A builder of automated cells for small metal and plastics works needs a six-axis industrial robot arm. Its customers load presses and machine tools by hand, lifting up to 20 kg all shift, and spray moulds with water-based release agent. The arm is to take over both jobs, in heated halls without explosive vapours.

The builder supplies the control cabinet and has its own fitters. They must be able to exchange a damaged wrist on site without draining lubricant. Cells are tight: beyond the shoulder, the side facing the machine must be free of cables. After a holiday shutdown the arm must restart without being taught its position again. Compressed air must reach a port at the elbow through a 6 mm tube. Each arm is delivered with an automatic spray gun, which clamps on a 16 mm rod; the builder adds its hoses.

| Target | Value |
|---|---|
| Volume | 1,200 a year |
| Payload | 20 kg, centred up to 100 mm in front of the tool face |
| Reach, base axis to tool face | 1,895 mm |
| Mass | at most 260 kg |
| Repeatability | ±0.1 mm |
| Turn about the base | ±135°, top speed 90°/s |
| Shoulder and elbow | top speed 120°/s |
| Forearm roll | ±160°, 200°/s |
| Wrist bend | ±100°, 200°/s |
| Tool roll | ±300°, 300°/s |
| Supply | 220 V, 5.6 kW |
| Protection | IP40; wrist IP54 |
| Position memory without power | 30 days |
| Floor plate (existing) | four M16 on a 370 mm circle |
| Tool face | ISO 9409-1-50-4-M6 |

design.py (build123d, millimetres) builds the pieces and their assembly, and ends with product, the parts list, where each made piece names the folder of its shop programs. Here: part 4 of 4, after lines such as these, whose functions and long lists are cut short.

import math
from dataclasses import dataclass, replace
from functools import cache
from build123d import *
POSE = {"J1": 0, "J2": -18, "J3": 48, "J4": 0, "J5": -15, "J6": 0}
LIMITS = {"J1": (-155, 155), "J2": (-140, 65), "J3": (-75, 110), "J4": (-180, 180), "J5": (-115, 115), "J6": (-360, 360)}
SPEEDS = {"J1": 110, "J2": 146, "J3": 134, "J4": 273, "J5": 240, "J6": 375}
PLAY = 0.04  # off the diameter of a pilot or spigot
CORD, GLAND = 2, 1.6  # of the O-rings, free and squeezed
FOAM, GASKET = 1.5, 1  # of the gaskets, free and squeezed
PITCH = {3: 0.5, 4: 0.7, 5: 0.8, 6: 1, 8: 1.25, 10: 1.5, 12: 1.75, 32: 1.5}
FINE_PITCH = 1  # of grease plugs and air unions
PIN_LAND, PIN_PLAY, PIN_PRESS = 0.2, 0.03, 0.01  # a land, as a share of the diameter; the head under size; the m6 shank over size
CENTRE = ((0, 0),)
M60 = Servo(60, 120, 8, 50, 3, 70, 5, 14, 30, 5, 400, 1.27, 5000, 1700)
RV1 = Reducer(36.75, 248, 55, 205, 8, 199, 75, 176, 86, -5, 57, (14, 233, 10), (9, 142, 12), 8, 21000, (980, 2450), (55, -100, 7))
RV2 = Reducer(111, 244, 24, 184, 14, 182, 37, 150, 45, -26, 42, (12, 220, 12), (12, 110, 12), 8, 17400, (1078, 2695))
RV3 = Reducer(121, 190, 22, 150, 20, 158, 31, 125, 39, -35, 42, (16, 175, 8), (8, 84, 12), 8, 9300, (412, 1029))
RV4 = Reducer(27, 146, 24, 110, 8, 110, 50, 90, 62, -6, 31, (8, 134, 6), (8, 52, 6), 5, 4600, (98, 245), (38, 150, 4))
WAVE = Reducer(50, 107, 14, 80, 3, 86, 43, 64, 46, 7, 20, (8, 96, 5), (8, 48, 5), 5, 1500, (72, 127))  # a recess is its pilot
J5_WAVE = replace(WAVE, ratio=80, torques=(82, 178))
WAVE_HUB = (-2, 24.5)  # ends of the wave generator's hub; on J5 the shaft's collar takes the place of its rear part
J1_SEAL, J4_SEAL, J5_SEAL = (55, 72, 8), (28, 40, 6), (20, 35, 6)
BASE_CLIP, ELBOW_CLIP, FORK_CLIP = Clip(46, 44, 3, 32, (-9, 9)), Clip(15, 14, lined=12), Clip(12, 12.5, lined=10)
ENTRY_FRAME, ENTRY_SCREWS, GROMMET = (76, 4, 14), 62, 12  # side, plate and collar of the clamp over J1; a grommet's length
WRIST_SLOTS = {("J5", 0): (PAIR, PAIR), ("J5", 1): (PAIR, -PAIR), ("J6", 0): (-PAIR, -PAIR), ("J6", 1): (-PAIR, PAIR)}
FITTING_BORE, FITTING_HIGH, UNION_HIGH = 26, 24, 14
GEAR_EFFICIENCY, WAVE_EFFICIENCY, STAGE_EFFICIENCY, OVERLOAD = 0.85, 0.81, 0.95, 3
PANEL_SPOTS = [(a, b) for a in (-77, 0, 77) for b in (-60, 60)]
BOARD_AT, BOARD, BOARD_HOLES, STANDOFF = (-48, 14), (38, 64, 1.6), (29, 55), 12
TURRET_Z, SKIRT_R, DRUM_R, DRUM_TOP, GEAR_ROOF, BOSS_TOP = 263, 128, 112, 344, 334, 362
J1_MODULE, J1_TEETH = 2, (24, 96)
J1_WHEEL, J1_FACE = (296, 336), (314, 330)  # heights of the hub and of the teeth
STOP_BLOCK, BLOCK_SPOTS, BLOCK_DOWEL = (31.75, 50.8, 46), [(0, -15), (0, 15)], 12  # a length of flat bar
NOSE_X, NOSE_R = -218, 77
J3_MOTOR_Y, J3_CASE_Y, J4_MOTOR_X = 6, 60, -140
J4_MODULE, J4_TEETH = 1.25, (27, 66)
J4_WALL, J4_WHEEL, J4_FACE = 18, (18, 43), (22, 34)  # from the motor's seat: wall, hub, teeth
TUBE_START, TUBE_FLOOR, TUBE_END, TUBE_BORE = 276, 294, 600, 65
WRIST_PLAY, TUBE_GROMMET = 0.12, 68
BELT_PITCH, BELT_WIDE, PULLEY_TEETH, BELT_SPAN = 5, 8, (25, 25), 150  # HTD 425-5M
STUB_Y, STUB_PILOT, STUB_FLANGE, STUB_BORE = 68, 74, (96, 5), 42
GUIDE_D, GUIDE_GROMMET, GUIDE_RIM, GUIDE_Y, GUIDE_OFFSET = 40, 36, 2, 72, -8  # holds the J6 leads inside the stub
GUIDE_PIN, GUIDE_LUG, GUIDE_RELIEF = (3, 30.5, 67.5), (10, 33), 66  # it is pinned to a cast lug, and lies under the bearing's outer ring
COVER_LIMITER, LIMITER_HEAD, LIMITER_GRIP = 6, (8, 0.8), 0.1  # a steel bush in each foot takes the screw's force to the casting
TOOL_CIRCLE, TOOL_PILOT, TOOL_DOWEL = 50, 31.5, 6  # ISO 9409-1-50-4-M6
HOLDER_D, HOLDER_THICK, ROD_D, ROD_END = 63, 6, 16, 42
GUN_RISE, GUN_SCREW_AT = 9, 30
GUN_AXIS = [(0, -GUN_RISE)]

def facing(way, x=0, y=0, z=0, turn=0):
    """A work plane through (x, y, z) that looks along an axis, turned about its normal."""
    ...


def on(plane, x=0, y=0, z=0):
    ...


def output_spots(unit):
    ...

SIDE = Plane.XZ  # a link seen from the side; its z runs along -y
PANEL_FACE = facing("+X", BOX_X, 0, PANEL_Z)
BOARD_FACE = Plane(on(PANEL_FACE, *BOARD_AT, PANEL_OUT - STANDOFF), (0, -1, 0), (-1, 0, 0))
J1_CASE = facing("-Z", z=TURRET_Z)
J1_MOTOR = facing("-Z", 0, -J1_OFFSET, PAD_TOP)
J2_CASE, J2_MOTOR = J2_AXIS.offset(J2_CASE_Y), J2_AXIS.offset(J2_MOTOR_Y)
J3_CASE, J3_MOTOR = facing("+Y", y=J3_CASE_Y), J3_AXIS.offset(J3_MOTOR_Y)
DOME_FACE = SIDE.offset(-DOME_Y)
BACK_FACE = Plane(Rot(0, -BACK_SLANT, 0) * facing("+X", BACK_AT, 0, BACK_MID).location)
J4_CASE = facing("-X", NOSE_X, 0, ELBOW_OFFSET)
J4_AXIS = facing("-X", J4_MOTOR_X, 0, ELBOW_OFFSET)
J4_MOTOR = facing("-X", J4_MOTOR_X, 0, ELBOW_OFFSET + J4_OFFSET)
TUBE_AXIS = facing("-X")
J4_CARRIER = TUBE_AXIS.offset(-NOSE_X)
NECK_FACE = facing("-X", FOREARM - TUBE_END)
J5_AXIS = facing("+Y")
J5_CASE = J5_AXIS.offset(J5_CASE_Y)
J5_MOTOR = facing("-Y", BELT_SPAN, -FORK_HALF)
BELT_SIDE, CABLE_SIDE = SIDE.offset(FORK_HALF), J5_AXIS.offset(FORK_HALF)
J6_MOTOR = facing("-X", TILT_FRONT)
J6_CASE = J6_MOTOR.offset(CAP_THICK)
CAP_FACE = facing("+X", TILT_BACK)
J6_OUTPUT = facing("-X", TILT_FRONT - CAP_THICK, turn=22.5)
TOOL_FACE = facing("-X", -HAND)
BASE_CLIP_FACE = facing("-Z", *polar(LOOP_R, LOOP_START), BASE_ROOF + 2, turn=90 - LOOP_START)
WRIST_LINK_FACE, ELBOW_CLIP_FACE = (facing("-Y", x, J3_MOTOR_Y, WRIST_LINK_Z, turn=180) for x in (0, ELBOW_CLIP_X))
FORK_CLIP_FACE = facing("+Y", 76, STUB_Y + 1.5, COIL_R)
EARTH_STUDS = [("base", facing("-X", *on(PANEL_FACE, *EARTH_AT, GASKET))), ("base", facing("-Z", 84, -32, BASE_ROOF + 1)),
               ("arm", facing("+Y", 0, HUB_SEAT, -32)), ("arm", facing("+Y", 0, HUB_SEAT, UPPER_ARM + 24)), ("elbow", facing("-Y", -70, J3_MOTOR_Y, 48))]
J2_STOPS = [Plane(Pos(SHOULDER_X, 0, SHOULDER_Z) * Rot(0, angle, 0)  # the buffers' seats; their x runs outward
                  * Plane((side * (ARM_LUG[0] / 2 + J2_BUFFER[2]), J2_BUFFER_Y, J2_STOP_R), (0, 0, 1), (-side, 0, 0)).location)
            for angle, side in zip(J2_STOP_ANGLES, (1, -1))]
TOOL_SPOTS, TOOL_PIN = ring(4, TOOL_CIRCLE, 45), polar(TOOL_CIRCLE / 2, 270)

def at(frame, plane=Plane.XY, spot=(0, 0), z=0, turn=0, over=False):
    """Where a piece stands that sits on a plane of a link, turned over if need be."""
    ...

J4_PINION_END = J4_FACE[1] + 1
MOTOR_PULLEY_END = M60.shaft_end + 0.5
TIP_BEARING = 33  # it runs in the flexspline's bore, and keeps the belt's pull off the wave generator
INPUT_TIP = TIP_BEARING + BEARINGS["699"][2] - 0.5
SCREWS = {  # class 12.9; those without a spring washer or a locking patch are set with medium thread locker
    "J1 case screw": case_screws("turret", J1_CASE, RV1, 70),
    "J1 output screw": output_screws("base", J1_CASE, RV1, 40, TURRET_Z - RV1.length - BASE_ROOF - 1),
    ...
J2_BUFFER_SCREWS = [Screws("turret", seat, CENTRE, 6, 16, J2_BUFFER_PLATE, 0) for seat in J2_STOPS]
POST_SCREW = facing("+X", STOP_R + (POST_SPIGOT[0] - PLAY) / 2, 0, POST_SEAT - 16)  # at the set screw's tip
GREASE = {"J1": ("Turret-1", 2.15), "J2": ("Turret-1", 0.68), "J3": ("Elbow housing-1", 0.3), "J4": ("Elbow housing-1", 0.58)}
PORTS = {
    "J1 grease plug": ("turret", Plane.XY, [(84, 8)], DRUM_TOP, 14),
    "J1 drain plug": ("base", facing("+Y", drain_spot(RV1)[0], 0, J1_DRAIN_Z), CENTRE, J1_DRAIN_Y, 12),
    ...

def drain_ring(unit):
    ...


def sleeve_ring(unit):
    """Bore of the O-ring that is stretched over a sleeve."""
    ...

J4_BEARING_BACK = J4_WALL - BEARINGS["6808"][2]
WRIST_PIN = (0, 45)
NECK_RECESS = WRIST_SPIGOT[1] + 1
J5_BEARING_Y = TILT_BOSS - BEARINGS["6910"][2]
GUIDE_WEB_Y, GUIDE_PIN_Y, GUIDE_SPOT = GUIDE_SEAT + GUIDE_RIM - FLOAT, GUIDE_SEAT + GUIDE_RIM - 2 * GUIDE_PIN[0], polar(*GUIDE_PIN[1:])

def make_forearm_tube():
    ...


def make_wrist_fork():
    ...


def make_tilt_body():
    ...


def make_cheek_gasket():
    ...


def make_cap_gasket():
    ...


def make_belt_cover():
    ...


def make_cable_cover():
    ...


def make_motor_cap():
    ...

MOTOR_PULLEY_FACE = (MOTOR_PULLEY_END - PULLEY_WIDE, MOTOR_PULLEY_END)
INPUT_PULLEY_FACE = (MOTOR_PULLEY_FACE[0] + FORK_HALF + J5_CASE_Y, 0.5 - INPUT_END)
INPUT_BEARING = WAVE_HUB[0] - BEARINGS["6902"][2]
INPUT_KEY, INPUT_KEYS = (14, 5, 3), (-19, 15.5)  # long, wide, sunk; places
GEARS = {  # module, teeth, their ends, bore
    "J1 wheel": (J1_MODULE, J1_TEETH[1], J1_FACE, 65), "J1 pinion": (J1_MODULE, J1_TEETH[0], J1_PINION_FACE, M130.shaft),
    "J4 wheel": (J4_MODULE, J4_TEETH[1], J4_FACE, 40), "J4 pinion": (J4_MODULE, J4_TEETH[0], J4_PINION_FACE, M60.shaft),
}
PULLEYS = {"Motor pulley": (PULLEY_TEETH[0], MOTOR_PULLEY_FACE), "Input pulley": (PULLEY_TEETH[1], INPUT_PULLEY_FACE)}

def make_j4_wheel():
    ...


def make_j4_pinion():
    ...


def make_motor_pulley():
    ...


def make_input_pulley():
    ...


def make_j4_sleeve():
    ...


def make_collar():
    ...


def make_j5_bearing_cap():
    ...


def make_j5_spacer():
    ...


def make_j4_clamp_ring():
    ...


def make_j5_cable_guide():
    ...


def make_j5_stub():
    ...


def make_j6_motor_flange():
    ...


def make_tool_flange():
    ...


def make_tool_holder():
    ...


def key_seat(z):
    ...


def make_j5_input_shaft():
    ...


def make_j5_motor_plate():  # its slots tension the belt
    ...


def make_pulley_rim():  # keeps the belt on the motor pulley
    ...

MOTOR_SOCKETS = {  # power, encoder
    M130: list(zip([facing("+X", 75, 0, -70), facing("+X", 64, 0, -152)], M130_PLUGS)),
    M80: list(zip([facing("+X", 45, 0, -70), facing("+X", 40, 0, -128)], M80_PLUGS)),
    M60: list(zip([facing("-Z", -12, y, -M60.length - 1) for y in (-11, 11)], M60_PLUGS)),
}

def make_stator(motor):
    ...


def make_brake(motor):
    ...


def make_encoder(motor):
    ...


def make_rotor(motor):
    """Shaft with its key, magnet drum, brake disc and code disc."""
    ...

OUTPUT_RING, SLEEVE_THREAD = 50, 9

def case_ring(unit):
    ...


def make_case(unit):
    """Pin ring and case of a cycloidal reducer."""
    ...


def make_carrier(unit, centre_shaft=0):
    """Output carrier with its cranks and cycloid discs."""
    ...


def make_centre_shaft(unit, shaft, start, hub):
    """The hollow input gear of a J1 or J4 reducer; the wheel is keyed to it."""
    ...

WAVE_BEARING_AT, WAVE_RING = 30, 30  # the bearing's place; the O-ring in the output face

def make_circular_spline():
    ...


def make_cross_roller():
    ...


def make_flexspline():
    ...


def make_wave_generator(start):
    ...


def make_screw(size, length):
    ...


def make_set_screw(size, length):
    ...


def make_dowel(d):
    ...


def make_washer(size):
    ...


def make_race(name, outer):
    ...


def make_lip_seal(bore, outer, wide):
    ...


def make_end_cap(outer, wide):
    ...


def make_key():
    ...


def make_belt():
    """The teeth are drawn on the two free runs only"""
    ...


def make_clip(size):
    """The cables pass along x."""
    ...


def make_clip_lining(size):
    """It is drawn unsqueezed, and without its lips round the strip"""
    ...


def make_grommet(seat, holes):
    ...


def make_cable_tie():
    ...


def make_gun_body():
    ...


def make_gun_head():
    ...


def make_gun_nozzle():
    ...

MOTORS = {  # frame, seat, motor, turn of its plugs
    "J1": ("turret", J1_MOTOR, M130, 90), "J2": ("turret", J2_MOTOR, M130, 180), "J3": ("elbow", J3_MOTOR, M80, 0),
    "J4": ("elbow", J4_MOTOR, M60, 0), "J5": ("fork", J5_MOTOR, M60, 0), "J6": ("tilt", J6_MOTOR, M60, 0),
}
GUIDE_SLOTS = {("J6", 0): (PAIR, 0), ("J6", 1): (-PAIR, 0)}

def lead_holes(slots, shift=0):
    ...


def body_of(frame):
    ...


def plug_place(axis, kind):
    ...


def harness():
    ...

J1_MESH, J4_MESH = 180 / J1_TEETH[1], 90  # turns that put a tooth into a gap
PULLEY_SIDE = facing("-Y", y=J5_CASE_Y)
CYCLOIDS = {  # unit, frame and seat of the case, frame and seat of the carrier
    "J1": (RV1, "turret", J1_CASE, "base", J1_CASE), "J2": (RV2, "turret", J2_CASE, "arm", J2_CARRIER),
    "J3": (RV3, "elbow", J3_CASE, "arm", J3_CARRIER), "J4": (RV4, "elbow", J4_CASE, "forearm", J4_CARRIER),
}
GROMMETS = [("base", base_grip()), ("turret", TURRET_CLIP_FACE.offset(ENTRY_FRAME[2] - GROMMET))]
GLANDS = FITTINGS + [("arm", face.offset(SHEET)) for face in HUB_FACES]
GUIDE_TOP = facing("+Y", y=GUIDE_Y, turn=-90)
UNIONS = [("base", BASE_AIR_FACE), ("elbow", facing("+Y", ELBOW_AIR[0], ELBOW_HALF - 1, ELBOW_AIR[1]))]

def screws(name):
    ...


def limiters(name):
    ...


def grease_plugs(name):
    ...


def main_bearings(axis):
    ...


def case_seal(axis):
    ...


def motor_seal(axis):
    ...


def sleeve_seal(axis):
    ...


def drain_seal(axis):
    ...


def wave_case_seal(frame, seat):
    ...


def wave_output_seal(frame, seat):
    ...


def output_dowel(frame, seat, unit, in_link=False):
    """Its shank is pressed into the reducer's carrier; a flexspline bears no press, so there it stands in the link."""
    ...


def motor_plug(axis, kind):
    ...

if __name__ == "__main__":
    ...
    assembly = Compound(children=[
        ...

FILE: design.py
        at("elbow", J4_MOTOR, turn=J4_MESH) * make_j4_pinion(),  # J4 pinion-1
        at("elbow", J4_MOTOR, z=J4_PINION_END) * make_washer(5),  # J4 pinion washer-1
        at("elbow", J4_AXIS) * make_j4_wheel(),  # J4 wheel-1
        at("elbow", J4_AXIS, z=J4_BEARING_BACK) * make_race("6808", False),  # J4 bearing inner-1
        at("elbow", J4_AXIS, z=J4_BEARING_BACK) * make_race("6808", True),  # J4 bearing outer-1
        at("elbow", J4_AXIS, z=J4_BEARING_BACK - J4_SEAL[2] - 2) * make_lip_seal(*J4_SEAL),  # J4 lip seal-1
        at("elbow", J4_CASE) * make_case(RV4),  # J4 reducer case-1
        *main_bearings("J4"),  # J4 main bearing
        at("forearm", J4_CARRIER) * make_carrier(RV4, 40),  # J4 reducer carrier-1
        at("elbow", J4_CASE) * make_centre_shaft(RV4, 40, J4_BEARING_BACK + NOSE_X - J4_MOTOR_X, [z + NOSE_X - J4_MOTOR_X for z in J4_WHEEL]),  # J4 reducer input-1
        case_seal("J4"),  # J4 case O-ring-1
        motor_seal("J4"),  # J4 motor O-ring-1
        output_dowel("forearm", J4_CARRIER, RV4),  # J4 dowel-1
        at("elbow", J4_CASE) * make_collar(),  # Collar-1
        at("forearm", J4_CARRIER, z=RV4.length) * make_j4_sleeve(),  # J4 sleeve-1
        sleeve_seal("J4"),  # J4 sleeve O-ring-1
        drain_seal("J4"),  # J4 drain O-ring-1
        at("forearm") * make_forearm_tube(),  # Forearm tube-1
        at("forearm", TUBE_AXIS, z=TUBE_FLOOR) * make_j4_clamp_ring(),  # J4 clamp ring-1
        at("fork", NECK_FACE, z=NECK_RECESS) * make_grommet(TUBE_GROMMET, lead_holes(WRIST_SLOTS)),  # Forearm grommet-1
        at("forearm", TUBE_AXIS) * make_cable_tie(),  # Cable tie-1
        at("fork", NECK_FACE, WRIST_PIN, -5) * make_dowel(5),  # Fork dowel-1
        at("fork") * make_wrist_fork(),  # Wrist fork-1
        at("fork", J5_MOTOR) * make_j5_motor_plate(),  # J5 motor plate-1
        at("fork", J5_MOTOR) * make_stator(M60),  # J5 motor stator-1
        at("fork", J5_MOTOR) * make_rotor(M60),  # J5 motor rotor-1
        at("fork", J5_MOTOR) * make_brake(M60),  # J5 brake-1
        at("fork", J5_MOTOR) * make_encoder(M60),  # J5 encoder-1
        motor_plug("J5", 0),  # J5 power plug-1
        motor_plug("J5", 1),  # J5 signal plug-1
        at("fork", J5_MOTOR) * make_motor_pulley(),  # Motor pulley-1
        at("fork", J5_MOTOR, z=MOTOR_PULLEY_END) * make_pulley_rim(),  # Pulley rim-1
        at("fork", BELT_SIDE, z=MOTOR_PULLEY_FACE[0] + 1) * make_belt(),  # Belt-1
        at("fork", PULLEY_SIDE) * make_input_pulley(),  # Input pulley-1
        at("fork", PULLEY_SIDE, z=INPUT_PULLEY_FACE[1]) * make_washer(5),  # Input pulley washer-1
        at("fork", J5_CASE) * make_j5_input_shaft(),  # J5 input shaft-1
        *[at("fork", J5_CASE) * key_seat(z).location * make_key() for z in INPUT_KEYS],  # Shaft key
        at("fork", J5_CASE, z=INPUT_BEARING) * make_race("6902", False),  # Input bearing inner-1
        at("fork", J5_CASE, z=INPUT_BEARING) * make_race("6902", True),  # Input bearing outer-1
        at("fork", J5_CASE) * make_j5_bearing_cap(),  # J5 bearing cap-1
        at("fork", J5_CASE) * make_lip_seal(*J5_SEAL),  # J5 lip seal-1
        wave_case_seal("fork", J5_CASE),  # J5 case O-ring-1
        wave_output_seal("tilt", J5_CASE),  # J5 output O-ring-1
        at("fork", J5_CASE) * make_circular_spline(),  # J5 circular spline-1
        at("fork", J5_CASE, z=WAVE_BEARING_AT) * make_cross_roller(),  # J5 cross roller bearing-1
        at("tilt", J5_CASE) * make_flexspline(),  # J5 flexspline-1
        at("fork", J5_CASE) * make_wave_generator(WAVE.back),  # J5 wave generator-1
        at("fork", J5_CASE) * make_j5_spacer(),  # J5 spacer-1
        at("fork", J5_CASE, z=TIP_BEARING) * make_race("699", False),  # Tip bearing inner-1
        at("tilt", J5_CASE, z=TIP_BEARING) * make_race("699", True),  # Tip bearing outer-1
        at("fork", J5_CASE, z=INPUT_TIP + 0.5) * make_washer(4),  # J5 generator washer-1
        output_dowel("tilt", J5_CASE, WAVE, in_link=True),  # J5 dowel-1
        at("fork", J5_AXIS, z=STUB_Y) * make_j5_stub(),  # J5 stub-1
        at("fork", J5_AXIS, z=J5_BEARING_Y) * make_race("6910", False),  # J5 bearing inner-1
        at("tilt", J5_AXIS, z=J5_BEARING_Y) * make_race("6910", True),  # J5 bearing outer-1
        at("tilt", J5_AXIS) * make_j5_cable_guide(),  # J5 cable guide-1
        at("tilt", J5_AXIS, GUIDE_SPOT, GUIDE_PIN_Y) * make_dowel(GUIDE_PIN[0]),  # Guide pin-1
        at("tilt", GUIDE_TOP, z=-GROMMET) * make_grommet(GUIDE_GROMMET, lead_holes(GUIDE_SLOTS, GUIDE_OFFSET)),  # Guide grommet-1
        at("fork", FORK_CLIP_FACE) * make_clip(FORK_CLIP),  # Fork harness clip-1
        at("fork", FORK_CLIP_FACE) * make_clip_lining(FORK_CLIP),  # Fork clip lining-1
        *[at("fork", side) * make_cheek_gasket() for side in (BELT_SIDE, CABLE_SIDE)],  # Cheek gasket
        at("fork", BELT_SIDE, z=GASKET) * make_belt_cover(),  # Belt cover-1
        at("fork", CABLE_SIDE, z=GASKET) * make_cable_cover(),  # Cable cover-1
        at("tilt") * make_tilt_body(),  # Tilt body-1
        at("tilt", CAP_FACE) * make_cap_gasket(),  # Cap gasket-1
        at("tilt", CAP_FACE, z=GASKET) * make_motor_cap(),  # Motor cap-1
        at("tilt", J6_MOTOR) * make_stator(M60),  # J6 motor stator-1
        at("tilt", J6_MOTOR) * make_rotor(M60),  # J6 motor rotor-1
        at("tilt", J6_MOTOR) * make_brake(M60),  # J6 brake-1
        at("tilt", J6_MOTOR) * make_encoder(M60),  # J6 encoder-1
        motor_plug("J6", 0),  # J6 power plug-1
        motor_plug("J6", 1),  # J6 signal plug-1
        at("tilt", J6_CASE) * make_j6_motor_flange(),  # J6 motor flange-1
        motor_seal("J6"),  # J6 motor O-ring-1
        wave_case_seal("tilt", J6_CASE),  # J6 case O-ring-1
        wave_output_seal("flange", J6_OUTPUT),  # J6 output O-ring-1
        at("tilt", J6_CASE) * make_circular_spline(),  # J6 circular spline-1
        at("tilt", J6_CASE, z=WAVE_BEARING_AT) * make_cross_roller(),  # J6 cross roller bearing-1
        at("flange", J6_OUTPUT) * make_flexspline(),  # J6 flexspline-1
        at("tilt", J6_CASE) * make_wave_generator(WAVE_HUB[0]),  # J6 wave generator-1
        at("tilt", J6_CASE, z=WAVE_HUB[1]) * make_washer(5),  # J6 generator washer-1
        output_dowel("flange", J6_OUTPUT, WAVE, in_link=True),  # J6 dowel-1
        at("flange", TOOL_FACE) * make_tool_flange(),  # Tool flange-1
        at("flange", TOOL_FACE, z=-20) * make_end_cap(20, 4),  # Flange seal cap-1
        at("flange", TOOL_FACE, TOOL_PIN, -TOOL_DOWEL) * make_dowel(TOOL_DOWEL),  # Tool dowel-1
        at("flange", TOOL_FACE) * make_tool_holder(),  # Tool holder-1
        at("flange", TOOL_FACE) * make_gun_body(),  # Gun body-1
        at("flange", TOOL_FACE) * make_gun_head(),  # Gun head-1
        at("flange", TOOL_FACE) * make_gun_nozzle(),  # Gun nozzle-1
        at("flange", TOOL_FACE) * facing("+X", (ROD_D - PLAY) / 2 + 6, 0, GUN_SCREW_AT).location * make_set_screw(6, 6),  # Gun set screw-1
        *limiters("Dome screw"),  # Dome limiter
        *limiters("Back cover screw"),  # Back cover limiter
        *limiters("Belt cover screw"),  # Belt cover limiter
        *limiters("Cable cover screw"),  # Cable cover limiter
        *limiters("Motor cap screw"),  # Motor cap limiter
        *grease_plugs("J1 grease plug"),  # J1 grease plug
        *grease_plugs("J1 drain plug"),  # J1 drain plug
        *grease_plugs("J2 grease plug"),  # J2 grease plug
        *grease_plugs("J3 grease plug"),  # J3 grease plug
        *grease_plugs("Hub grease plug"),  # Hub grease plug
        *grease_plugs("Upper hub grease plug"),  # Upper hub grease plug
        *grease_plugs("J4 grease plug"),  # J4 grease plug
        *grease_plugs("J4 drain plug"),  # J4 drain plug
        *grease_plugs("Forearm plug"),  # Forearm plug
        *screws("J1 case screw"),  # J1 case screw
        *screws("J1 output screw"),  # J1 output screw
        *screws("J1 sleeve screw"),  # J1 sleeve screw
        *screws("Base clip screw"),  # Base clip screw
        *screws("Turret clip screw"),  # Turret clip screw
        *screws("J1 motor screw"),  # J1 motor screw
        *screws("J1 pinion screw"),  # J1 pinion screw
        *screws("Stop block screw"),  # Stop block screw
        *screws("Panel screw"),  # Panel screw
        *screws("Socket screw"),  # Socket screw
        *screws("Battery screw"),  # Battery screw
        *screws("Earth screw"),  # Earth screw
        *screws("Base earth screw"),  # Base earth screw
        *screws("Arm earth screw"),  # Arm earth screw
        *screws("Upper earth screw"),  # Upper earth screw
        *screws("Elbow earth screw"),  # Elbow earth screw
        *screws("Board screw"),  # Board screw
        *screws("J2 case screw"),  # J2 case screw
        *screws("J2 output screw"),  # J2 output screw
        *screws("J2 motor screw"),  # J2 motor screw
        *screws("J2 gear screw"),  # J2 gear screw
        *[joint.places()[0] * make_screw(joint.size, joint.length) for joint in J2_BUFFER_SCREWS],  # J2 buffer screw
        *screws("Lower cover screw"),  # Lower cover screw
        *screws("Upper cover screw"),  # Upper cover screw
        *screws("Lower saddle screw"),  # Lower saddle screw
        *screws("Upper saddle screw"),  # Upper saddle screw
        *screws("J3 buffer screw"),  # J3 buffer screw
        *screws("J3 case screw"),  # J3 case screw
        *screws("J3 output screw"),  # J3 output screw
        *screws("J3 motor screw"),  # J3 motor screw
        *screws("J3 gear screw"),  # J3 gear screw
        *screws("Dome screw"),  # Dome screw
        *screws("Back cover screw"),  # Back cover screw
        *screws("Wrist socket screw"),  # Wrist socket screw
        *screws("Elbow clip screw"),  # Elbow clip screw
        *screws("J4 case screw"),  # J4 case screw
        *screws("J4 output screw"),  # J4 output screw
        *screws("J4 motor screw"),  # J4 motor screw
        *screws("J4 pinion screw"),  # J4 pinion screw
        *screws("Fork screw"),  # Fork screw
        *screws("J5 case screw"),  # J5 case screw
        *screws("J5 output screw"),  # J5 output screw
        *screws("Stub screw"),  # Stub screw
        *screws("Fork clip screw"),  # Fork clip screw
        *screws("J5 motor screw"),  # J5 motor screw
        *screws("Motor plate screw"),  # Motor plate screw
        *screws("Motor pulley screw"),  # Motor pulley screw
        *screws("Input pulley screw"),  # Input pulley screw
        *screws("J5 generator screw"),  # J5 generator screw
        *screws("Belt cover screw"),  # Belt cover screw
        *screws("Cable cover screw"),  # Cable cover screw
        *screws("J6 case screw"),  # J6 case screw
        *screws("J6 motor screw"),  # J6 motor screw
        *screws("J6 generator screw"),  # J6 generator screw
        *screws("J6 output screw"),  # J6 output screw
        *screws("Motor cap screw"),  # Motor cap screw
        *screws("Holder screw"),  # Holder screw
    ])

    RED, BLACK = "#cf1f43 paint", "#161618 paint"
    LIMITED = {"Dome": "Elbow dome", **{name: name for name in ("Back cover", "Belt cover", "Cable cover", "Motor cap")}}  # screws and limiters: their cover
    PLATED = [*[f"{name} screw" for name in (*LIMITED, "J1 case", "J1 motor", "J2 motor", "J3 buffer")], *[name for name in SCREWS if "earth" in name.lower()]]  # zinc flake
    COUNTS = {"Standoff": 4, "Air union": 2, "J2 buffer": 2, "Conduit fitting": 2, "Swivel fitting": 2, "Lock nut": 2, "Shaft key": 2,
              "Cheek gasket": 2, "Harness grommet": 2, "J2 buffer screw": 2, "Earth lug": len(EARTH_STUDS), "Earth washer": len(EARTH_STUDS),
              "Panel washer": len(PANEL_SPOTS), "Gland insert": len(GLANDS), "Centring bush": 2, "Hub saddle": 2, "Hub grommet": 2, "Saddle nut": 4,
              **{f"{name} limiter": len(SCREWS[f"{name} screw"].spots) for name in LIMITED},
              **{f"{axis} main bearing": 2 for axis in CYCLOIDS}, **{name: len(port[2]) for name, port in PORTS.items()},
              **{name: len(joint.spots) for name, joint in SCREWS.items()}}

    def copies(*names):
        """All copies of these pieces; a name with a number, or of a group, stands for itself."""
        return [copy for name in names for copy in
                ([name] if name[0] == "@" or name.rpartition("-")[2].isdigit() else [f"{name}-{k + 1}" for k in range(COUNTS.get(name, 1))])]

    def made(material, finish, *names):
        return {name: {"folder": name.lower().replace(" ", "_"), "material": material, "finish": finish} for name in names}

    def bought(name, finish, material, grams, threads=()):
        return {"bought": name, "finish": finish, "material": material, "grams": round(grams, 1), "threads": list(threads)}

    def thread(size, start, end, spots=CENTRE, plane=Plane.XY, male=False, pitch=None):
        return [{"male": male, "d": size, "pitch": pitch or PITCH[size], "from": list(on(plane, *spot, start)), "to": list(on(plane, *spot, end))} for spot in spots]

    def motor_pieces(axis):
        motor = MOTORS[axis][2]
        name = f"{axis} AC servo motor {motor.frame} frame 220 V {motor.watts} W {motor.torque} N m, briefly up to {motor.top_rpm} rpm, with oil seal, 24 V brake and 17-bit absolute encoder"
        power, signal = [thread(plug.d - 4, 0, 5, plane=plane, male=True, pitch=1) for plane, plug in MOTOR_SOCKETS[motor]]
        if motor is M60:
            power, signal = [], power + signal
        shaft = thread(motor.end_screw, motor.shaft_end, motor.shaft_end - 2.6 * motor.end_screw)
        plugs = {f"{axis} {kind} plug": bought(f"keyed {kind} connector, {plug.d} mm, {plug.rating}, with coupling nut", "black plastic", "PA6-GF30", plug.d ** 3 / 400,
                                               thread(plug.d - 4, 0, 5, pitch=1)) for kind, (_, plug) in zip(("power", "signal"), MOTOR_SOCKETS[motor])}
        return {f"{axis} motor stator": bought(name, BLACK, "steel", 0.55 * motor.grams, power), f"{axis} motor rotor": bought(name, "steel", "steel", 0.23 * motor.grams, shaft),
                f"{axis} brake": bought(name, BLACK, "steel", 0.18 * motor.grams), f"{axis} encoder": bought(name, BLACK, "aluminium", 0.04 * motor.grams, signal), **plugs}

    def output_threads(unit):
        size = unit.output_screws[2]
        sleeve = thread(4, unit.length, unit.length - SLEEVE_THREAD, SCREWS["J1 sleeve screw"].spots) if unit is RV1 else []
        return thread(size, unit.length, unit.length - 2.2 * size, output_spots(unit)) + sleeve

    def diamond_pin(d):
        return bought(f"diamond locating pin {d}x{2 * d - 1}, hardened and ground, shank m6, head {d - PIN_PLAY:g}", "steel", "steel", 0.009 * d ** 3)

    def lined_clip_pieces(link, size, grams):
        name = f"stand-off cable clamp {size.lined}, rubber lined"
        return {f"{link} harness clip": bought(name, "zinc steel", "steel", grams), f"{link} clip lining": bought(name, "black rubber", "rubber EPDM", 0.06 * grams)}

    def cycloid_pieces(axis, size):
        unit = CYCLOIDS[axis][0]
        name = f"two-stage cycloidal reducer size {size} with output seal, ratio {unit.ratio}"
        return {f"{axis} reducer case": bought(name, "steel", "steel", 0.36 * unit.grams), f"{axis} main bearing": bought(name, "chrome", "steel", 1.5 * unit.output),
                f"{axis} reducer carrier": bought(name, "blackened steel", "steel", 0.58 * unit.grams, output_threads(unit)),
                f"{axis} reducer input": bought(name, "steel", "steel", 0.03 * unit.grams),
                f"{axis} motor O-ring": {"bought": f"ORING {MOTORS[axis][2].pilot - 2 * CORD}x{CORD}"},
                f"{axis} case O-ring": {"bought": f"ORING {case_ring(unit)}x{CORD}"}, f"{axis} dowel": diamond_pin(unit.dowel)}

    def wave_pieces(axis, unit):
        name = f"{axis} strain wave reducer size 25, high-torque type with output seal, ratio {unit.ratio}"
        return {f"{axis} circular spline": bought(name, "steel", "steel", 0.5 * WAVE.grams), f"{axis} cross roller bearing": bought(name, "chrome", "steel", 0.08 * WAVE.grams),
                f"{axis} flexspline": bought(name, "steel", "steel", 0.24 * WAVE.grams, output_threads(WAVE)),
                f"{axis} wave generator": bought(name, "steel", "steel", 0.18 * WAVE.grams), f"{axis} dowel": diamond_pin(unit.dowel),
                f"{axis} case O-ring": {"bought": f"ORING {WAVE.pilot - 2 * CORD}x{CORD}"}, f"{axis} output O-ring": {"bought": f"ORING {WAVE_RING}x{CORD}"}}

    def motor_unit(axis):
        return [f"{axis} motor stator", f"{axis} motor rotor", f"{axis} brake", f"{axis} encoder"]

    def motor_case(axis):
        return [f"{axis} motor stator", f"{axis} brake", f"{axis} encoder", f"{axis} power plug", f"{axis} signal plug"]

    def cycloid_unit(axis):
        return [f"{axis} reducer case", f"{axis} main bearing", f"{axis} reducer carrier", f"{axis} reducer input"]

    def cycloid_case(axis):
        return [f"{axis} reducer case", f"{axis} main bearing", f"{axis} case O-ring", f"{axis} motor O-ring"]

    def wave_unit(axis):
        return [f"{axis} circular spline", f"{axis} cross roller bearing", f"{axis} flexspline", f"{axis} wave generator"]

    SHAFTS = {
        "J1 centre": ["J1 reducer input", "J1 wheel", "J1 bearing inner"],
        "J1 rotor": ["J1 motor rotor", "J1 pinion", "J1 pinion washer", "J1 pinion screw"],
        "J2 rotor": ["J2 motor rotor", "J2 reducer input", "J2 gear screw"],
        "J3 rotor": ["J3 motor rotor", "J3 reducer input", "J3 gear screw"],
        "J4 centre": ["J4 reducer input", "J4 wheel", "J4 bearing inner"],
        "J4 rotor": ["J4 motor rotor", "J4 pinion", "J4 pinion washer", "J4 pinion screw"],
        "J5 input": ["J5 input shaft", "J5 wave generator", "J5 generator washer", "J5 generator screw", "Shaft key", "Input bearing inner",
                     "J5 spacer", "Tip bearing inner", "Input pulley", "Input pulley washer", "Input pulley screw"],
        "J5 rotor": ["J5 motor rotor", "Motor pulley", "Pulley rim", "Motor pulley screw"],
        "J6 rotor": ["J6 motor rotor", "J6 wave generator", "J6 generator washer", "J6 generator screw"],
    }
    LINKS = {
        "base": ["Base", "Panel gasket", "Connector plate", "Power socket", "Signal socket", "Battery pack", "Battery board", "Standoff", "Panel washer",
                 "Air union-1", "Base harness clip", "Harness grommet-1", "Stop post", "J1 reducer carrier", "J1 dowel",
                 "J1 sleeve", "J1 sleeve O-ring", "J1 drain O-ring", "J1 buffer", "Stop post screw"],
        "turret": ["Turret", *cycloid_case("J1"), *cycloid_case("J2"), *motor_case("J1"), *motor_case("J2"), "J1 bearing outer", "J1 lip seal",
                   "Stop block", "Stop block dowel", "Turret harness clip", "Harness grommet-2", "J2 buffer", "J2 buffer screw", "Conduit fitting-1"],
        "arm": ["Upper arm", "J2 reducer carrier", "J3 reducer carrier", "J2 output O-ring", "J3 output O-ring", "J2 dowel", "J3 dowel",
                "Lower hub cover", "Upper hub cover", "Swivel fitting", "Lock nut", "J3 buffer", "J2 clamp ring", "J3 clamp ring",
                "Centring bush", "Hub saddle", "Hub grommet", "Saddle nut"],
        "elbow": ["Elbow housing", *cycloid_case("J3"), *cycloid_case("J4"), *motor_case("J3"), *motor_case("J4"), "J4 bearing outer", "J4 lip seal",
                  "Collar", "Elbow dome", "Back cover", "Conduit fitting-2", "Air union-2", "Wrist socket", "Wrist plug", "Elbow harness clip", "Elbow clip lining"],
        "forearm": ["Forearm tube", "J4 reducer carrier", "J4 dowel", "J4 sleeve", "J4 sleeve O-ring", "Cable tie", "Fork dowel", "Wrist fork", "J5 motor plate", *motor_case("J5"),
                    "Belt", "Input bearing outer", "J5 bearing cap", "J5 circular spline", "J5 cross roller bearing", "J5 stub", "J5 bearing inner",
                    "Fork harness clip", "Fork clip lining", "Cheek gasket", "Belt cover", "Cable cover", "J4 drain O-ring", "J4 clamp ring", "Forearm grommet",
                    "J5 lip seal", "J5 case O-ring"],
        "tilt": ["Tilt body", "J5 flexspline", "J5 dowel", "J5 bearing outer", "Tip bearing outer", "Motor cap", "Cap gasket", *motor_case("J6"),
                 "J6 motor flange", "J6 circular spline", "J6 cross roller bearing", "J5 output O-ring", "J5 cable guide", "Guide pin", "Guide grommet",
                 "J6 motor O-ring", "J6 case O-ring"],
        "flange": ["Tool flange", "J6 flexspline", "J6 dowel", "J6 output O-ring", "Flange seal cap", "Tool dowel", "Tool holder",
                   "Gun body", "Gun head", "Gun nozzle", "Gun set screw"],
    }
    for name, frame in [*[(name, joint.frame) for name, joint in SCREWS.items()], *[(name, port[0]) for name, port in PORTS.items()]]:
        if not any(name in names for names in SHAFTS.values()):
            LINKS[body_of(frame)].append(name)
    for name in LIMITED:
        LINKS[body_of(SCREWS[f"{name} screw"].frame)].append(f"{name} limiter")
    for k, (frame, _) in enumerate(EARTH_STUDS, 1):
        LINKS[frame] += [f"Earth lug-{k}", f"Earth washer-{k}"]
    for k, (frame, _) in enumerate(GLANDS, 1):
        LINKS[frame].append(f"Gland insert-{k}")

    def hinge(name, fixed, moving, frame, plane):
        axis = at(frame, plane).z_axis
        joint = {"name": name, "type": "hinge", "on": fixed, "moves": moving, "at": list(axis.position), "axis": list(axis.direction)}
        return {**joint, "range": [limit - POSE[name] for limit in LIMITS[name]]} if name in LIMITS else joint

    def drive(axis, ratio, efficiency):
        """What the motor gives through the gearing up to its rated speed, but no more than the reducer bears; top speed is for short moves."""
        given, unit = MOTORS[axis][2].torque * ratio * efficiency, {**CYCLOIDS, "J5": [J5_WAVE], "J6": [WAVE]}[axis][0]
        rated, peak = (round(min(given * times, borne), 1) for times, borne in zip((1, OVERLOAD), unit.torques))
        return {"joint": axis, "by": copies(f"{axis} motor stator", f"{axis} motor rotor"), "rated": rated, "peak": peak, "speed": SPEEDS[axis], "brake": True}

    def put(frame, plane, travel, *names):
        """Pieces that come along a plane's normal: from its front, or with a negative travel from behind it."""
        return {"put": copies(*names), "from": list(at(frame, plane).z_axis.direction * math.copysign(1, travel)), "travel": abs(travel)}

    def screw_in(name):
        joint = SCREWS[name]
        return put(joint.frame, joint.plane, joint.sign * (joint.length + 2), name)

    def bench(group, first, *then):
        return {"group": group, "steps": [{"put": copies(*first)}, *then]}

    def behind_tilt(name, lift):
        return {"put": copies(name), "path": [list(at("tilt").x_axis.direction * lift), list(at("tilt").z_axis.direction * 130)]}

    def from_the_side(name):
        """Screws that are laid into open pockets, and driven with a long ball-ended bit."""
        joint = SCREWS[name]
        seat = Plane(at(joint.frame, joint.plane))
        return [{"put": [copy], "path": [list(seat.z_dir * joint.sign * (joint.length + 2)), list(on(seat, *spot) - seat.origin)]} for copy, spot in zip(copies(name), joint.spots)]

    def bond(k, screw, travel):
        return [put(*EARTH_STUDS[k - 1], travel, f"Earth {name}-{k}") for name in ("lug", "washer")] + [screw_in(screw)]

    def close_hub(k, which):
        return [bench(f"{which} saddle", [f"Hub saddle-{k}"], put("arm", SIDE, 45, f"Saddle nut-{2 * k - 1}", f"Saddle nut-{2 * k}")),
                bench(f"{which} cover", [f"{which} hub cover"], put("arm", SIDE, -30, f"Swivel fitting-{k}"), put("arm", SIDE, 20, f"Lock nut-{k}"),
                      put("arm", SIDE, -30, f"Gland insert-{k + 2}"), put("arm", SIDE, 20, f"Hub grommet-{k}"), put("arm", SIDE, 45, f"@{which} saddle"),
                      screw_in(f"{which} saddle screw")),
                put("arm", SIDE, -50, f"@{which} cover"), screw_in(f"{which} cover screw")]

    def plug_in(axis):
        return [{"put": copies(f"{axis} {name} plug"), "from": list(plug_place(axis, kind).z_axis.direction), "travel": 12} for kind, name in enumerate(("power", "signal"))]

    ORDER = [
        {"put": copies("Base")},
        bench("J1 reducer", cycloid_unit("J1"), put("turret", J1_CASE, -100, "J1 case O-ring"), put("turret", J1_CASE, -70, "J1 wheel"),
              put("turret", J1_CASE, -30, "J1 bearing inner", "J1 bearing outer"), put("base", J1_CASE, 20, "J1 dowel")),
        bench("J1 sleeve", ["J1 sleeve"], put("base", J1_CASE, -200, "J1 sleeve O-ring")),
        bench("turret", ["Turret"], put("turret", J1_CASE, 120, "J1 lip seal"), put("turret", J1_CASE, 120, "@J1 reducer"), screw_in("J1 case screw"),
              put("base", J1_CASE, 200, "@J1 sleeve"), screw_in("J1 sleeve screw"),
              put("turret", J1_CASE, 20, "Stop block dowel"), put("turret", J1_CASE, 100, "Stop block"), screw_in("Stop block screw")),
        put("base", Plane.XY, 10, "J1 drain O-ring"), put("base", Plane.XY, 60, "@turret"), screw_in("J1 output screw"),
        put("base", Plane.XY, 50, "Stop post"), put("base", POST_SCREW, 24, "Stop post screw"), put("base", Plane.XY, 85, "J1 buffer"),
        # The harness clamps and their split grommets are drawn shut; they really close round the cables
        put("turret", Plane.XY, 250, "Turret harness clip"), put("turret", Plane.XY, 30, "Harness grommet-2"), screw_in("Turret clip screw"),
        bench("J1 motor", motor_unit("J1"), put("turret", J1_MOTOR, 70, "J1 pinion"), put("turret", J1_MOTOR, 20, "J1 pinion washer"), screw_in("J1 pinion screw")),
        put("turret", J1_MOTOR, -20, "J1 motor O-ring"), put("turret", J1_MOTOR, -110, "@J1 motor"), screw_in("J1 motor screw"),
        bench("J2 reducer", cycloid_unit("J2"), put("turret", J2_CASE, -70, "J2 case O-ring"), put("turret", J2_CASE, 20, "J2 output O-ring", "J2 dowel")),
        put("turret", J2_CASE, 110, "@J2 reducer"), screw_in("J2 case screw"),
        # The input gears of J2 and J3 are listed with their reducers; they are screwed to the motors first, and come out with them
        put("turret", J2_MOTOR, -30, "J2 motor O-ring"), put("turret", J2_MOTOR, -90, *motor_unit("J2")), screw_in("J2 motor screw"), screw_in("J2 gear screw"),
        *[put("turret", seat, 45, f"{name}-{k}") for k, seat in enumerate(J2_STOPS, 1) for name in ("J2 buffer", "J2 buffer screw")],
        put("turret", J2_CASE, 50, "Conduit fitting-1"), put("turret", J2_CASE, 30, "Gland insert-1"),
        bench("arm", ["Upper arm"], put("arm", SIDE, 20, "Centring bush")),
        put("turret", J2_CASE, 80, "@arm"), put("arm", SIDE, -70, "J2 clamp ring"), screw_in("J2 output screw"),
        put("arm", SIDE, 30, "J3 buffer"), screw_in("J3 buffer screw"),
        bench("J3 reducer", cycloid_unit("J3"), put("elbow", J3_CASE, -70, "J3 case O-ring"), put("elbow", J3_CASE, 20, "J3 output O-ring", "J3 dowel")),
        bench("J4 reducer", cycloid_unit("J4"), put("elbow", J4_CASE, -90, "J4 case O-ring"), put("elbow", J4_CASE, -50, "J4 wheel"),
              put("elbow", J4_CASE, -30, "J4 bearing inner", "J4 bearing outer"), put("elbow", J4_CASE, 20, "J4 dowel")),
        bench("J4 motor", motor_unit("J4"), put("elbow", J4_MOTOR, 50, "J4 pinion"), put("elbow", J4_MOTOR, 20, "J4 pinion washer"), screw_in("J4 pinion screw")),
        bench("elbow", ["Elbow housing"], put("elbow", J3_CASE, 110, "@J3 reducer"), screw_in("J3 case screw"),
              put("elbow", J3_MOTOR, -120, "J3 motor O-ring"), put("elbow", J3_MOTOR, -150, *motor_unit("J3")), screw_in("J3 motor screw"), screw_in("J3 gear screw"),
              put("elbow", J4_CASE, 100, "J4 lip seal"), put("elbow", J4_CASE, 100, "@J4 reducer"), put("elbow", J4_CASE, 80, "Collar"), screw_in("J4 case screw"),
              put("elbow", J4_MOTOR, -260, "J4 motor O-ring"), put("elbow", J4_MOTOR, -260, "@J4 motor"), screw_in("J4 motor screw"),
              put("elbow", J3_CASE, 40, "Conduit fitting-2", "Air union-2"), put("elbow", J3_CASE, 30, "Gland insert-2"),
              put("elbow", WRIST_LINK_FACE, 100, "Wrist socket", "Wrist plug"), screw_in("Wrist socket screw"),
              put("elbow", ELBOW_CLIP_FACE, 100, "Elbow harness clip", "Elbow clip lining"), screw_in("Elbow clip screw")),
        put("elbow", J3_CASE, -80, "@elbow"), put("arm", SIDE, -70, "J3 clamp ring"), screw_in("J3 output screw"),
        # The J4 sleeve is pressed into its ring on the bench. The output screws go down the tube standing in the ring, and are driven with a long bit
        bench("J4 sleeve", ["J4 sleeve"], put("forearm", TUBE_AXIS, 20, "J4 clamp ring"), put("forearm", TUBE_AXIS, -160, "J4 sleeve O-ring")),
        bench("tube", ["Forearm tube"], put("forearm", TUBE_AXIS, 20, "Fork dowel"), put("forearm", TUBE_AXIS, -10, "J4 drain O-ring")),
        put("forearm", TUBE_AXIS, 40, "@tube"), put("forearm", TUBE_AXIS, 480, "@J4 sleeve"), screw_in("J4 output screw"),
        bench("J5 input", ["J5 bearing cap"], put("fork", J5_CASE, 30, "Input bearing inner", "Input bearing outer"), put("fork", J5_CASE, 10, "J5 lip seal"),
              put("fork", J5_CASE, 50, "J5 input shaft"), put("fork", Plane.YZ, 4, "Shaft key")),
        bench("J5 reducer", wave_unit("J5"), put("fork", J5_CASE, -10, "J5 case O-ring"), put("fork", J5_CASE, -50, "@J5 input"), put("fork", J5_CASE, 40, "J5 spacer"),
              put("fork", J5_CASE, 40, "Tip bearing inner", "Tip bearing outer"), put("fork", J5_CASE, 40, "J5 generator washer"),
              screw_in("J5 generator screw"), put("fork", J5_CASE, 20, "J5 output O-ring")),
        bench("stub", ["J5 stub"], put("fork", J5_AXIS, -20, "J5 bearing inner", "J5 bearing outer")),
        bench("tilt", ["Tilt body"], put("tilt", J5_CASE, -20, "J5 dowel"), put("tilt", J5_AXIS, 30, "Guide pin")),
        bench("flange", ["Tool flange"], put("flange", J6_OUTPUT, -20, "J6 dowel"), put("flange", TOOL_FACE, 20, "Tool dowel")),
        bench("J6 drive", motor_unit("J6"), put("tilt", J6_CASE, 40, "J6 motor O-ring"), put("tilt", J6_CASE, 50, "J6 motor flange"), screw_in("J6 motor screw"),
              put("tilt", J6_CASE, 30, "J6 case O-ring"), put("tilt", J6_CASE, 50, *wave_unit("J6")),
              put("tilt", J6_CASE, 40, "J6 generator washer"), screw_in("J6 generator screw"), put("tilt", J6_CASE, 20, "J6 output O-ring")),
        # The motor cap's screws stand in their holes as it goes on, and are driven with J5 turned square to the forearm.
        bench("cap", ["Motor cap"], put("tilt", CAP_FACE, 40, "Motor cap limiter"), put("tilt", CAP_FACE, -10, "Cap gasket"), put("tilt", CAP_FACE, 40, "Motor cap screw")),
        *[bench(piece, [piece], put(SCREWS[f"{name} screw"].frame, SCREWS[f"{name} screw"].plane, 70, f"{name} limiter")) for name, piece in LIMITED.items() if name != "Motor cap"],
        bench("J5 motor", motor_unit("J5"), put("fork", J5_MOTOR, 50, "J5 motor plate"), screw_in("J5 motor screw"), put("fork", J5_MOTOR, 50, "Motor pulley")),
        # The wrist is built, wired and run in on the bench, and goes on and off with its loom.
        bench("wrist", ["Wrist fork"], put("fork", TUBE_AXIS, 170, "@tilt"), put("fork", J5_CASE, -80, "@J5 reducer"), screw_in("J5 case screw"), screw_in("J5 output screw"),
              put("fork", J5_AXIS, 60, "J5 cable guide"), put("fork", J5_AXIS, 40, "Guide grommet"), put("fork", J5_AXIS, 70, "@stub"), screw_in("Stub screw"),
              put("tilt", J6_CASE, 150, "@J6 drive"), screw_in("J6 case screw"), behind_tilt("J6 signal plug", 21), behind_tilt("J6 power plug", 21), behind_tilt("@cap", 14),
              put("tilt", J6_CASE, 30, "@flange"), screw_in("J6 output screw"), put("tilt", J6_CASE, 30, "Flange seal cap"),
              put("fork", J5_MOTOR, 150, "@J5 motor"), screw_in("Motor plate screw"),
              put("fork", J5_MOTOR, 40, "Input pulley"), put("fork", J5_MOTOR, 20, "Input pulley washer"), screw_in("Input pulley screw"),
              put("fork", J5_MOTOR, 30, "Belt"), put("fork", J5_MOTOR, 20, "Pulley rim"), screw_in("Motor pulley screw"),
              *plug_in("J5"), put("fork", J5_AXIS, 40, "Fork harness clip", "Fork clip lining"), screw_in("Fork clip screw"), put("fork", NECK_FACE, -20, "Forearm grommet"),
              put("fork", BELT_SIDE, 60, "Cheek gasket-1"), put("fork", BELT_SIDE, 60, "@Belt cover"), screw_in("Belt cover screw"),
              put("fork", CABLE_SIDE, 20, "Cheek gasket-2"), put("fork", CABLE_SIDE, 40, "@Cable cover"), screw_in("Cable cover screw")),
        put("forearm", TUBE_AXIS, 40, "@wrist"), *from_the_side("Fork screw"),
        *[step for axis in CYCLOIDS for step in plug_in(axis)],
        put("base", BASE_CLIP_FACE, 160, "Base harness clip"), screw_in("Base clip screw"), put(*GROMMETS[0], -40, "Harness grommet-1"), put(*UNIONS[0], 20, "Air union-1"),
        *bond(2, "Base earth screw", 160), *bond(3, "Arm earth screw", 70), *bond(4, "Upper earth screw", 70), *bond(5, "Elbow earth screw", 100),
        *[put(frame, plane, 20, name) for name, (frame, plane, *_) in PORTS.items()],
        *close_hub(1, "Lower"), *close_hub(2, "Upper"),
        bench("panel", ["Connector plate"], put("base", PANEL_FACE, 20, "Standoff"), put("base", PANEL_FACE, 40, "Power socket", "Signal socket"),
              screw_in("Socket screw"), put("base", PANEL_FACE, 30, "Battery pack"), screw_in("Battery screw"), put("base", BOARD_FACE, 30, "Battery board"),
              screw_in("Board screw"), *bond(1, "Earth screw", 30)),
        put("base", PANEL_FACE, 30, "Panel gasket"), put("base", PANEL_FACE, 10, "Panel washer"), put("base", PANEL_FACE, 50, "@panel"), screw_in("Panel screw"),
        put("elbow", DOME_FACE, 90, "@Elbow dome"), screw_in("Dome screw"), put("elbow", BACK_FACE, 60, "@Back cover"), screw_in("Back cover screw"),
        {"put": copies("Cable tie"), "in_place": "tied"},
        put("flange", TOOL_FACE, 30, "Tool holder"), screw_in("Holder screw"),
        put("flange", TOOL_FACE, 50, "Gun body", "Gun head", "Gun nozzle"), put("flange", J5_AXIS, 20, "Gun set screw"),
    ]
    PRESSED = [  # dowels are m6 in H7 and the standoffs clinch themselves; both are drawn at nominal size
        ("J1 bearing inner", "J1 reducer input"), ("J1 wheel", "J1 reducer input"), ("J1 lip seal", "Turret"),
        ("J4 bearing inner", "J4 reducer input"), ("J4 wheel", "J4 reducer input"), ("J4 lip seal", "Elbow housing"),
        ("J5 bearing inner", "J5 stub"), ("Input bearing inner", "J5 input shaft"), ("J5 lip seal", "J5 bearing cap"),
        ("J4 sleeve", "J4 clamp ring"), *[(copy, "Upper arm") for copy in copies("Centring bush")], ("Stop block dowel", "Turret"), ("J1 buffer", "Stop post"),
        *zip(copies("Gland insert"), copies("Conduit fitting", "Swivel fitting")), ("Forearm grommet", "Wrist fork"), ("Guide grommet", "J5 cable guide"),
        ("Guide pin", "Tilt body"), *[(copy, f"Hub saddle-{k // 2 + 1}") for k, copy in enumerate(copies("Saddle nut"))],
        *[(copy, piece) for name, piece in LIMITED.items() for copy in copies(f"{name} limiter")],
        *[(f"{axis} dowel", f"{axis} reducer carrier") for axis in CYCLOIDS], ("J5 dowel", "Tilt body"), ("J6 dowel", "Tool flange"),
        ("Fork dowel", "Forearm tube"), ("Tool dowel", "Tool flange"), ("Flange seal cap", "Tool flange"), *[(copy, "Connector plate") for copy in copies("Standoff")],
    ]
    J1_SPUR, J4_SPUR, BELT_RATIO = (teeth[1] / teeth[0] for teeth in (J1_TEETH, J4_TEETH, PULLEY_TEETH))
    GUN = "automatic spray gun with extension, for a 16 mm rod"  # it is only carried, without paint or air hoses

    product = {
        "name": "Six-axis industrial robot arm, 20 kg",
        "yearly": 1200,
        "pieces": {
            **made("cast iron", BLACK, "Base"), **made("cast iron", RED, "Turret"),
            **made("aluminium A356", RED, "Upper arm", "Elbow housing", "Forearm tube", "Wrist fork", "Tilt body"),  # temper T6, by an outside heat treater
            **made("ABS", "#161618 plastic", "Elbow dome", "Back cover", "Belt cover", "Cable cover"), **made("ABS", "#cf1f43 plastic", "Motor cap"),
            **made("case-hardening steel 16MnCr5", "steel", *GEARS),
            **made("steel C45", "blackened steel", "J1 sleeve", "J4 sleeve", "J5 input shaft", "J5 spacer", "J5 stub", "Tool flange",
                   "J2 clamp ring", "J3 clamp ring", "J4 clamp ring", "Centring bush"),
            **made("alloy steel 42CrMo4", "blackened steel", "Stop post"),
            **made("aluminium 6061-T6", "aluminium", *PULLEYS, "J5 bearing cap", "J5 cable guide", "Tool holder"),
            **made("aluminium 6061-T6", BLACK, "Collar", "J6 motor flange"),
            **made("mild steel S235", BLACK, "Connector plate", "Lower hub cover", "Upper hub cover"),
            **made("mild steel S235", "zinc steel", "J5 motor plate", "Pulley rim", "Stop block", "Hub saddle"),
            **made("foam", "black rubber", "Panel gasket", "Cheek gasket", "Cap gasket"),  # closed-cell EPDM, drawn unsqueezed
            **made("FR4", "green plastic", "Battery board"),
            **{name: piece for axis in MOTORS for name, piece in motor_pieces(axis).items()},
            **cycloid_pieces("J1", "100C"), **cycloid_pieces("J2", "110E"), **cycloid_pieces("J3", "40E"), **cycloid_pieces("J4", "10C"),
            **wave_pieces("J5", J5_WAVE), **wave_pieces("J6", WAVE),
            **{f"{axis} bearing {side}": bought(f"deep groove ball bearing {size}-2RS", "chrome", "steel", grams / 2)
               for axis, size, grams in (("J1", 6813, 126), ("J4", 6808, 33), ("J5", 6910, 132), ("Input", 6902, 16), ("Tip", 699, 8)) for side in ("inner", "outer")},
            "J1 lip seal": bought("shaft seal 55x72x8", "black rubber", "rubber NBR", 24), "J4 lip seal": bought("shaft seal 28x40x6", "black rubber", "rubber NBR", 7),
            "J5 lip seal": bought("shaft seal 20x35x6", "black rubber", "rubber NBR", 6),
            "Flange seal cap": bought("end cap seal 20x4", "black rubber", "rubber NBR", 2),
            **{f"{axis} output O-ring": {"bought": f"ORING {OUTPUT_RING}x{CORD}"} for axis in ("J2", "J3")},
            **{f"{axis} sleeve O-ring": {"bought": f"ORING {sleeve_ring(CYCLOIDS[axis][0])}x{CORD}"} for axis in ("J1", "J4")},
            **{f"{axis} drain O-ring": {"bought": f"ORING {drain_ring(CYCLOIDS[axis][0])}x{CORD}"} for axis in ("J1", "J4")},
            "J6 motor O-ring": {"bought": f"ORING {M60.pilot - 2 * CORD}x{CORD}"},
            "Belt": bought("toothed belt HTD 425-5M-8, 85 teeth", "black rubber", "rubber CR", 14),
            "Shaft key": bought("parallel key DIN 6885 A 5x5x14", "steel", "steel", 2.5),
            "J1 pinion washer": bought("washer DIN 440 M8", "zinc steel", "steel", 13), "J5 generator washer": bought("washer ISO 7093 M4", "zinc steel", "steel", 0.8),
            **{f"{name} washer": bought("washer DIN 440 M5", "zinc steel", "steel", 3.6) for name in ("J4 pinion", "Input pulley", "J6 generator")},
            "Fork dowel": {"bought": "ISO2338 5x10"}, "Tool dowel": {"bought": "ISO2338 6x12"}, "Standoff": {"bought": f"STANDOFF M3x{STANDOFF}"},
            "Stop block dowel": {"bought": f"ISO2338 {BLOCK_DOWEL}x{2 * BLOCK_DOWEL}"}, "Stop post screw": {"bought": "ISO4026 M8x12"},
            "Guide pin": {"bought": "ISO2338 3x6"}, "Saddle nut": {"bought": "CLINCH M4"},
            "J1 buffer": bought("hollow polyurethane buffer 46x23x78, 90 Shore A", "black rubber", "TPU", 113),
            "J2 buffer": bought("stop buffer 34x24x40, polyurethane 90 Shore A on a steel plate", "#b9a060 plastic", "TPU", 55),
            "J3 buffer": bought("stop buffer 52x24x23, polyurethane 90 Shore A on a steel core with a key foot", "black rubber", "steel", 135),
            "Power socket": bought("heavy-duty connector size 10B, 42 contacts, coded for power", "grey paint", "aluminium", 190),
            "Signal socket": bought("heavy-duty connector size 10B, 42 contacts, coded for signals", "grey paint", "aluminium", 190),  # the levers are on the hoods
            **{name: bought("latching connector pair with four 6-pole crimp modules, 400 V 10 A", "black plastic", "PBT-GF30 V0", 16) for name in ("Wrist socket", "Wrist plug")},
            "Battery pack": bought("battery box with two ER14505 primary cells, 3.6 V, with fuse", "black plastic", "ABS", 65),
            "Earth lug": bought("right-angle ring terminal M4, tinned copper", "zinc steel", "copper", 1.4), "Panel washer": {"bought": "ISO7089 M5"},
            # It is captive on its screw, and is drawn pressed flat
            "Earth washer": bought("toothed conical lock washer M4, 4.3x9x1, 1.3 high when free", "zinc steel", "spring steel", 0.4),
            "Air union": bought("push-in bulkhead union for 6 mm tube, M12x1", "chrome", "brass", 22, thread(12, 0, -UNION_HIGH, male=True, pitch=FINE_PITCH)),
            "Conduit fitting": bought("conduit gland M32x1.5 with strain relief", "black plastic", "PA6", 22, thread(32, 0, -8, male=True)),
            # The conduits turn in these on the axes of J2 and J3; the turning collar is not drawn apart
            "Swivel fitting": bought("swivel conduit gland M32x1.5", "black plastic", "PA6", 22, thread(32, 0, -8, male=True)),
            "Lock nut": bought("gland lock nut M32x1.5", "chrome", "brass", 13, thread(32, 0, 4)),
            "Base harness clip": bought("stand-off cable clamp 46x44, strip 32x3", "zinc steel", "steel", 150),
            "Turret harness clip": bought("split cable entry frame 76x76, bore 46", "black plastic", "PA6-GF30", 33),
            **lined_clip_pieces("Elbow", ELBOW_CLIP, 12), **lined_clip_pieces("Fork", FORK_CLIP, 11),
            "Hub grommet": bought("split multi-hole cable block 36x37x14 with rims, pierced to order", "black rubber", "rubber EPDM", 18),
            "Harness grommet": bought("split multi-hole cable grommet 46x12, pierced to order", "black rubber", "rubber EPDM", 16),
            **{name: bought(f"split multi-hole cable grommet {d}x{GROMMET}, pierced to order", "black rubber", "rubber EPDM", grams)
               for name, d, grams in (("Gland insert", FITTING_BORE, 5), ("Forearm grommet", TUBE_GROMMET, 48), ("Guide grommet", GUIDE_GROMMET, 13))},
            "Cable tie": {**bought("cable tie 4x300", "white plastic", "PA6", 1.5), "flexible": True},
            "Gun body": bought(GUN, "#5a1f22 paint", "aluminium", 330, thread(6, 15, ROD_D / 2 - 1, plane=facing("+X", z=GUN_SCREW_AT)) + thread(12, 100, 90, GUN_AXIS)),
            "Gun head": bought(GUN, "stainless steel", "stainless steel", 130, thread(12, 100, 92, GUN_AXIS, male=True) + thread(12, 134, 142, GUN_AXIS, male=True)),
            "Gun nozzle": bought(GUN, "blackened steel", "steel", 160, thread(12, 134, 144, GUN_AXIS)),
            "Gun set screw": {"bought": "ISO4026 M6x6"}, "J2 buffer screw": {"bought": "ISO4762 M6x16"},
            **{name: bought("taper plug DIN 906 M8x1, with sealant", "blackened steel", "steel", 2, thread(8, 0, -8, male=True, pitch=FINE_PITCH))
               for name in PORTS},  # drawn without their taper
            **{f"{name} limiter": bought(f"headed compression limiter for M4, knurled, {COVER_LIMITER}x{SCREWS[name + ' screw'].head:g}", "zinc steel", "steel", 0.7) for name in LIMITED},
            **{name: {"bought": f"ISO4762 M{joint.size}x{joint.length}", **({"finish": "zinc steel"} if name in PLATED else {})} for name, joint in SCREWS.items()},
        },
        "bodies": {body: copies(*names) for body, names in {**LINKS, **SHAFTS}.items()},
        "joins": [*[[*copies(*pair), "press"] for pair in PRESSED], [*copies("Cable tie", "Forearm tube"), "tie"],
                  [*copies("Input bearing outer", "J5 bearing cap"), "glue"],  # retaining compound, against the wave generator's thrust
                  ["Harness grommet-1", "Base harness clip-1", "clamp"], ["Harness grommet-2", "Turret harness clip-1", "clamp"]],
        "joints": [
            hinge("J1", "base", "turret", "base", Plane.XY.offset(TURRET_Z - RV1.flange / 2)),
            hinge("J2", "turret", "arm", "turret", J2_CASE),
            hinge("J3", "arm", "elbow", "elbow", J3_CASE),
            hinge("J4", "elbow", "forearm", "elbow", J4_CASE.offset(RV4.flange)),
            hinge("J5", "forearm", "tilt", "fork", J5_AXIS),
            hinge("J6", "tilt", "flange", "tilt", J6_CASE.offset(WAVE_BEARING_AT)),
            hinge("J1 centre", "turret", "J1 centre", "turret", Plane.XY.offset(J1_WHEEL[1])),
            hinge("J4 centre", "elbow", "J4 centre", "elbow", J4_AXIS.offset(J4_WALL)),
            hinge("J5 input", "forearm", "J5 input", "fork", PULLEY_SIDE),
            *[hinge(f"{axis} rotor", body_of(frame), f"{axis} rotor", frame, seat) for axis, (frame, seat, *_) in MOTORS.items()],
        ],
        "couples": [
            {"follows": "J1 centre", "drive": "J1", "ratio": -RV1.ratio, "between": copies("J1 reducer input", "J1 reducer carrier"), "unit": True},
            {"follows": "J1 rotor", "drive": "J1 centre", "ratio": J1_SPUR, "between": copies("J1 pinion", "J1 wheel")},
            {"follows": "J2 rotor", "drive": "J2", "ratio": RV2.ratio, "between": copies("J2 reducer input", "J2 reducer carrier"), "unit": True},
            {"follows": "J3 rotor", "drive": "J3", "ratio": -RV3.ratio, "between": copies("J3 reducer input", "J3 reducer carrier"), "unit": True},
            {"follows": "J4 centre", "drive": "J4", "ratio": RV4.ratio, "between": copies("J4 reducer input", "J4 reducer carrier"), "unit": True},
            {"follows": "J4 rotor", "drive": "J4 centre", "ratio": -J4_SPUR, "between": copies("J4 pinion", "J4 wheel")},
            {"follows": "J5 input", "drive": "J5", "ratio": J5_WAVE.ratio, "between": copies("J5 wave generator", "J5 flexspline"), "unit": True},
            {"follows": "J5 rotor", "drive": "J5 input", "between": copies("Motor pulley", "Input pulley"), "belt": "Belt-1"},
            {"follows": "J6 rotor", "drive": "J6", "ratio": -WAVE.ratio, "between": copies("J6 wave generator", "J6 flexspline"), "unit": True},
        ],
        "drives": [
            drive("J1", RV1.ratio * J1_SPUR, GEAR_EFFICIENCY * STAGE_EFFICIENCY), drive("J2", RV2.ratio, GEAR_EFFICIENCY), drive("J3", RV3.ratio, GEAR_EFFICIENCY),
            drive("J4", RV4.ratio * J4_SPUR, GEAR_EFFICIENCY * STAGE_EFFICIENCY), drive("J5", J5_WAVE.ratio * BELT_RATIO, WAVE_EFFICIENCY * STAGE_EFFICIENCY),
            drive("J6", WAVE.ratio, WAVE_EFFICIENCY),
        ],
        "tools": [{"on": "Tool flange-1", "at": list(at("flange", TOOL_FACE).position), "payload_kg": 20}],
        # Rails. The cabinet (220 V, 6.2 kVA) is a product of its own; it feeds the two sockets on the base.
        #   Motor power: six servo drives, 3 x 220 V. J1 and J2 12 A (36 A peak) on 1.5 mm2 and doubled contacts;
        #     J3 4.4 A (13 A peak) and J4 to J6 2.8 A (8 A peak) on 0.5 mm2. Breakers and fuses are in the cabinet.
        #   Earth: a wire each to the connector plate, the base and the upper arm, and one on to the elbow; the other links have
        #     the earth cores of their motors, which sit on bare seats.
        #   Brakes: 24 V DC, 3.5 A in all, from one relay output of each drive, on a pair in each power cable.
        #   Encoders: 5 V DC, 0.15 A each, and an RS-485 pair, from each drive's feedback input.
        #   Encoder backup: 3.6 V, 0.2 mA, from the battery pack through the battery board to the signal socket.
        #   The stop buttons and gate switch open the cabinet's two contactors: the drives lose power and the brakes close.
        # Cables, in order: power and encoder cable of J1 to J4, from the sockets to each motor's plugs, and of J5 and J6 to the wrist socket;
        # the wrist loom, from the wrist plug to the J5 and J6 motors; the air tube; the conduits over J2 and J3, which enter the upper arm
        # on the axes; the slit liner that keeps the trunk off the upper arm's cast skin; battery leads; backup leads; four earth wires.
        # All are torsion cable, rated 360 degrees a metre each way. The trunk is gripped in all four glands and under both hub covers,
        # so that it twists in the conduits alone, by 240 and 210 degrees a metre, and lies still in the upper arm and the elbow.
        # The wrist plug's crimp modules unclip from their frame, and pass the J4 sleeve one by one.
        # The harness is drawn in from the base with its contacts crimped on, and these are then clicked into the plugs' inserts.
        # The leads end in keyed plugs on the board, and each backup lead is crimped to its encoder cable's battery core
        "cables": harness(),
        "fills": [{"in": housing, "of": "grease", "litres": litres} for housing, litres in GREASE.values()],
        "order": ORDER,
        "show": [
            {"move": {"J1": 55, "J2": -22, "J3": -52, "J5": -32}, "seconds": 1.4},
            {"move": {"J2": -38, "J3": -56, "J5": -12, "J6": 90}, "seconds": 0.8},
            {"move": {"J2": 10, "J3": -40, "J5": -74}, "seconds": 0.9},
            {"move": {"J1": -105, "J4": 90, "J6": -180}, "seconds": 1.8},
            {"move": {"J2": -30, "J3": -50, "J4": 0, "J5": -25}, "seconds": 0.9},
            {"move": {axis: 0 for axis in POSE}, "seconds": 1.4},
        ],
        "stands": False,
        "mounted": ["Base-1"],
        # The body is IP40; the wrist, with its gaskets, O-rings and sealed bearings, is IP54.
        "spec": {"grams": 230600, "volts": 220, "watts": 5600, "ip": 40, "mates": [["Tool flange-1", "PCD 50"], ["Base-1", "PCD 370"]]},
    }
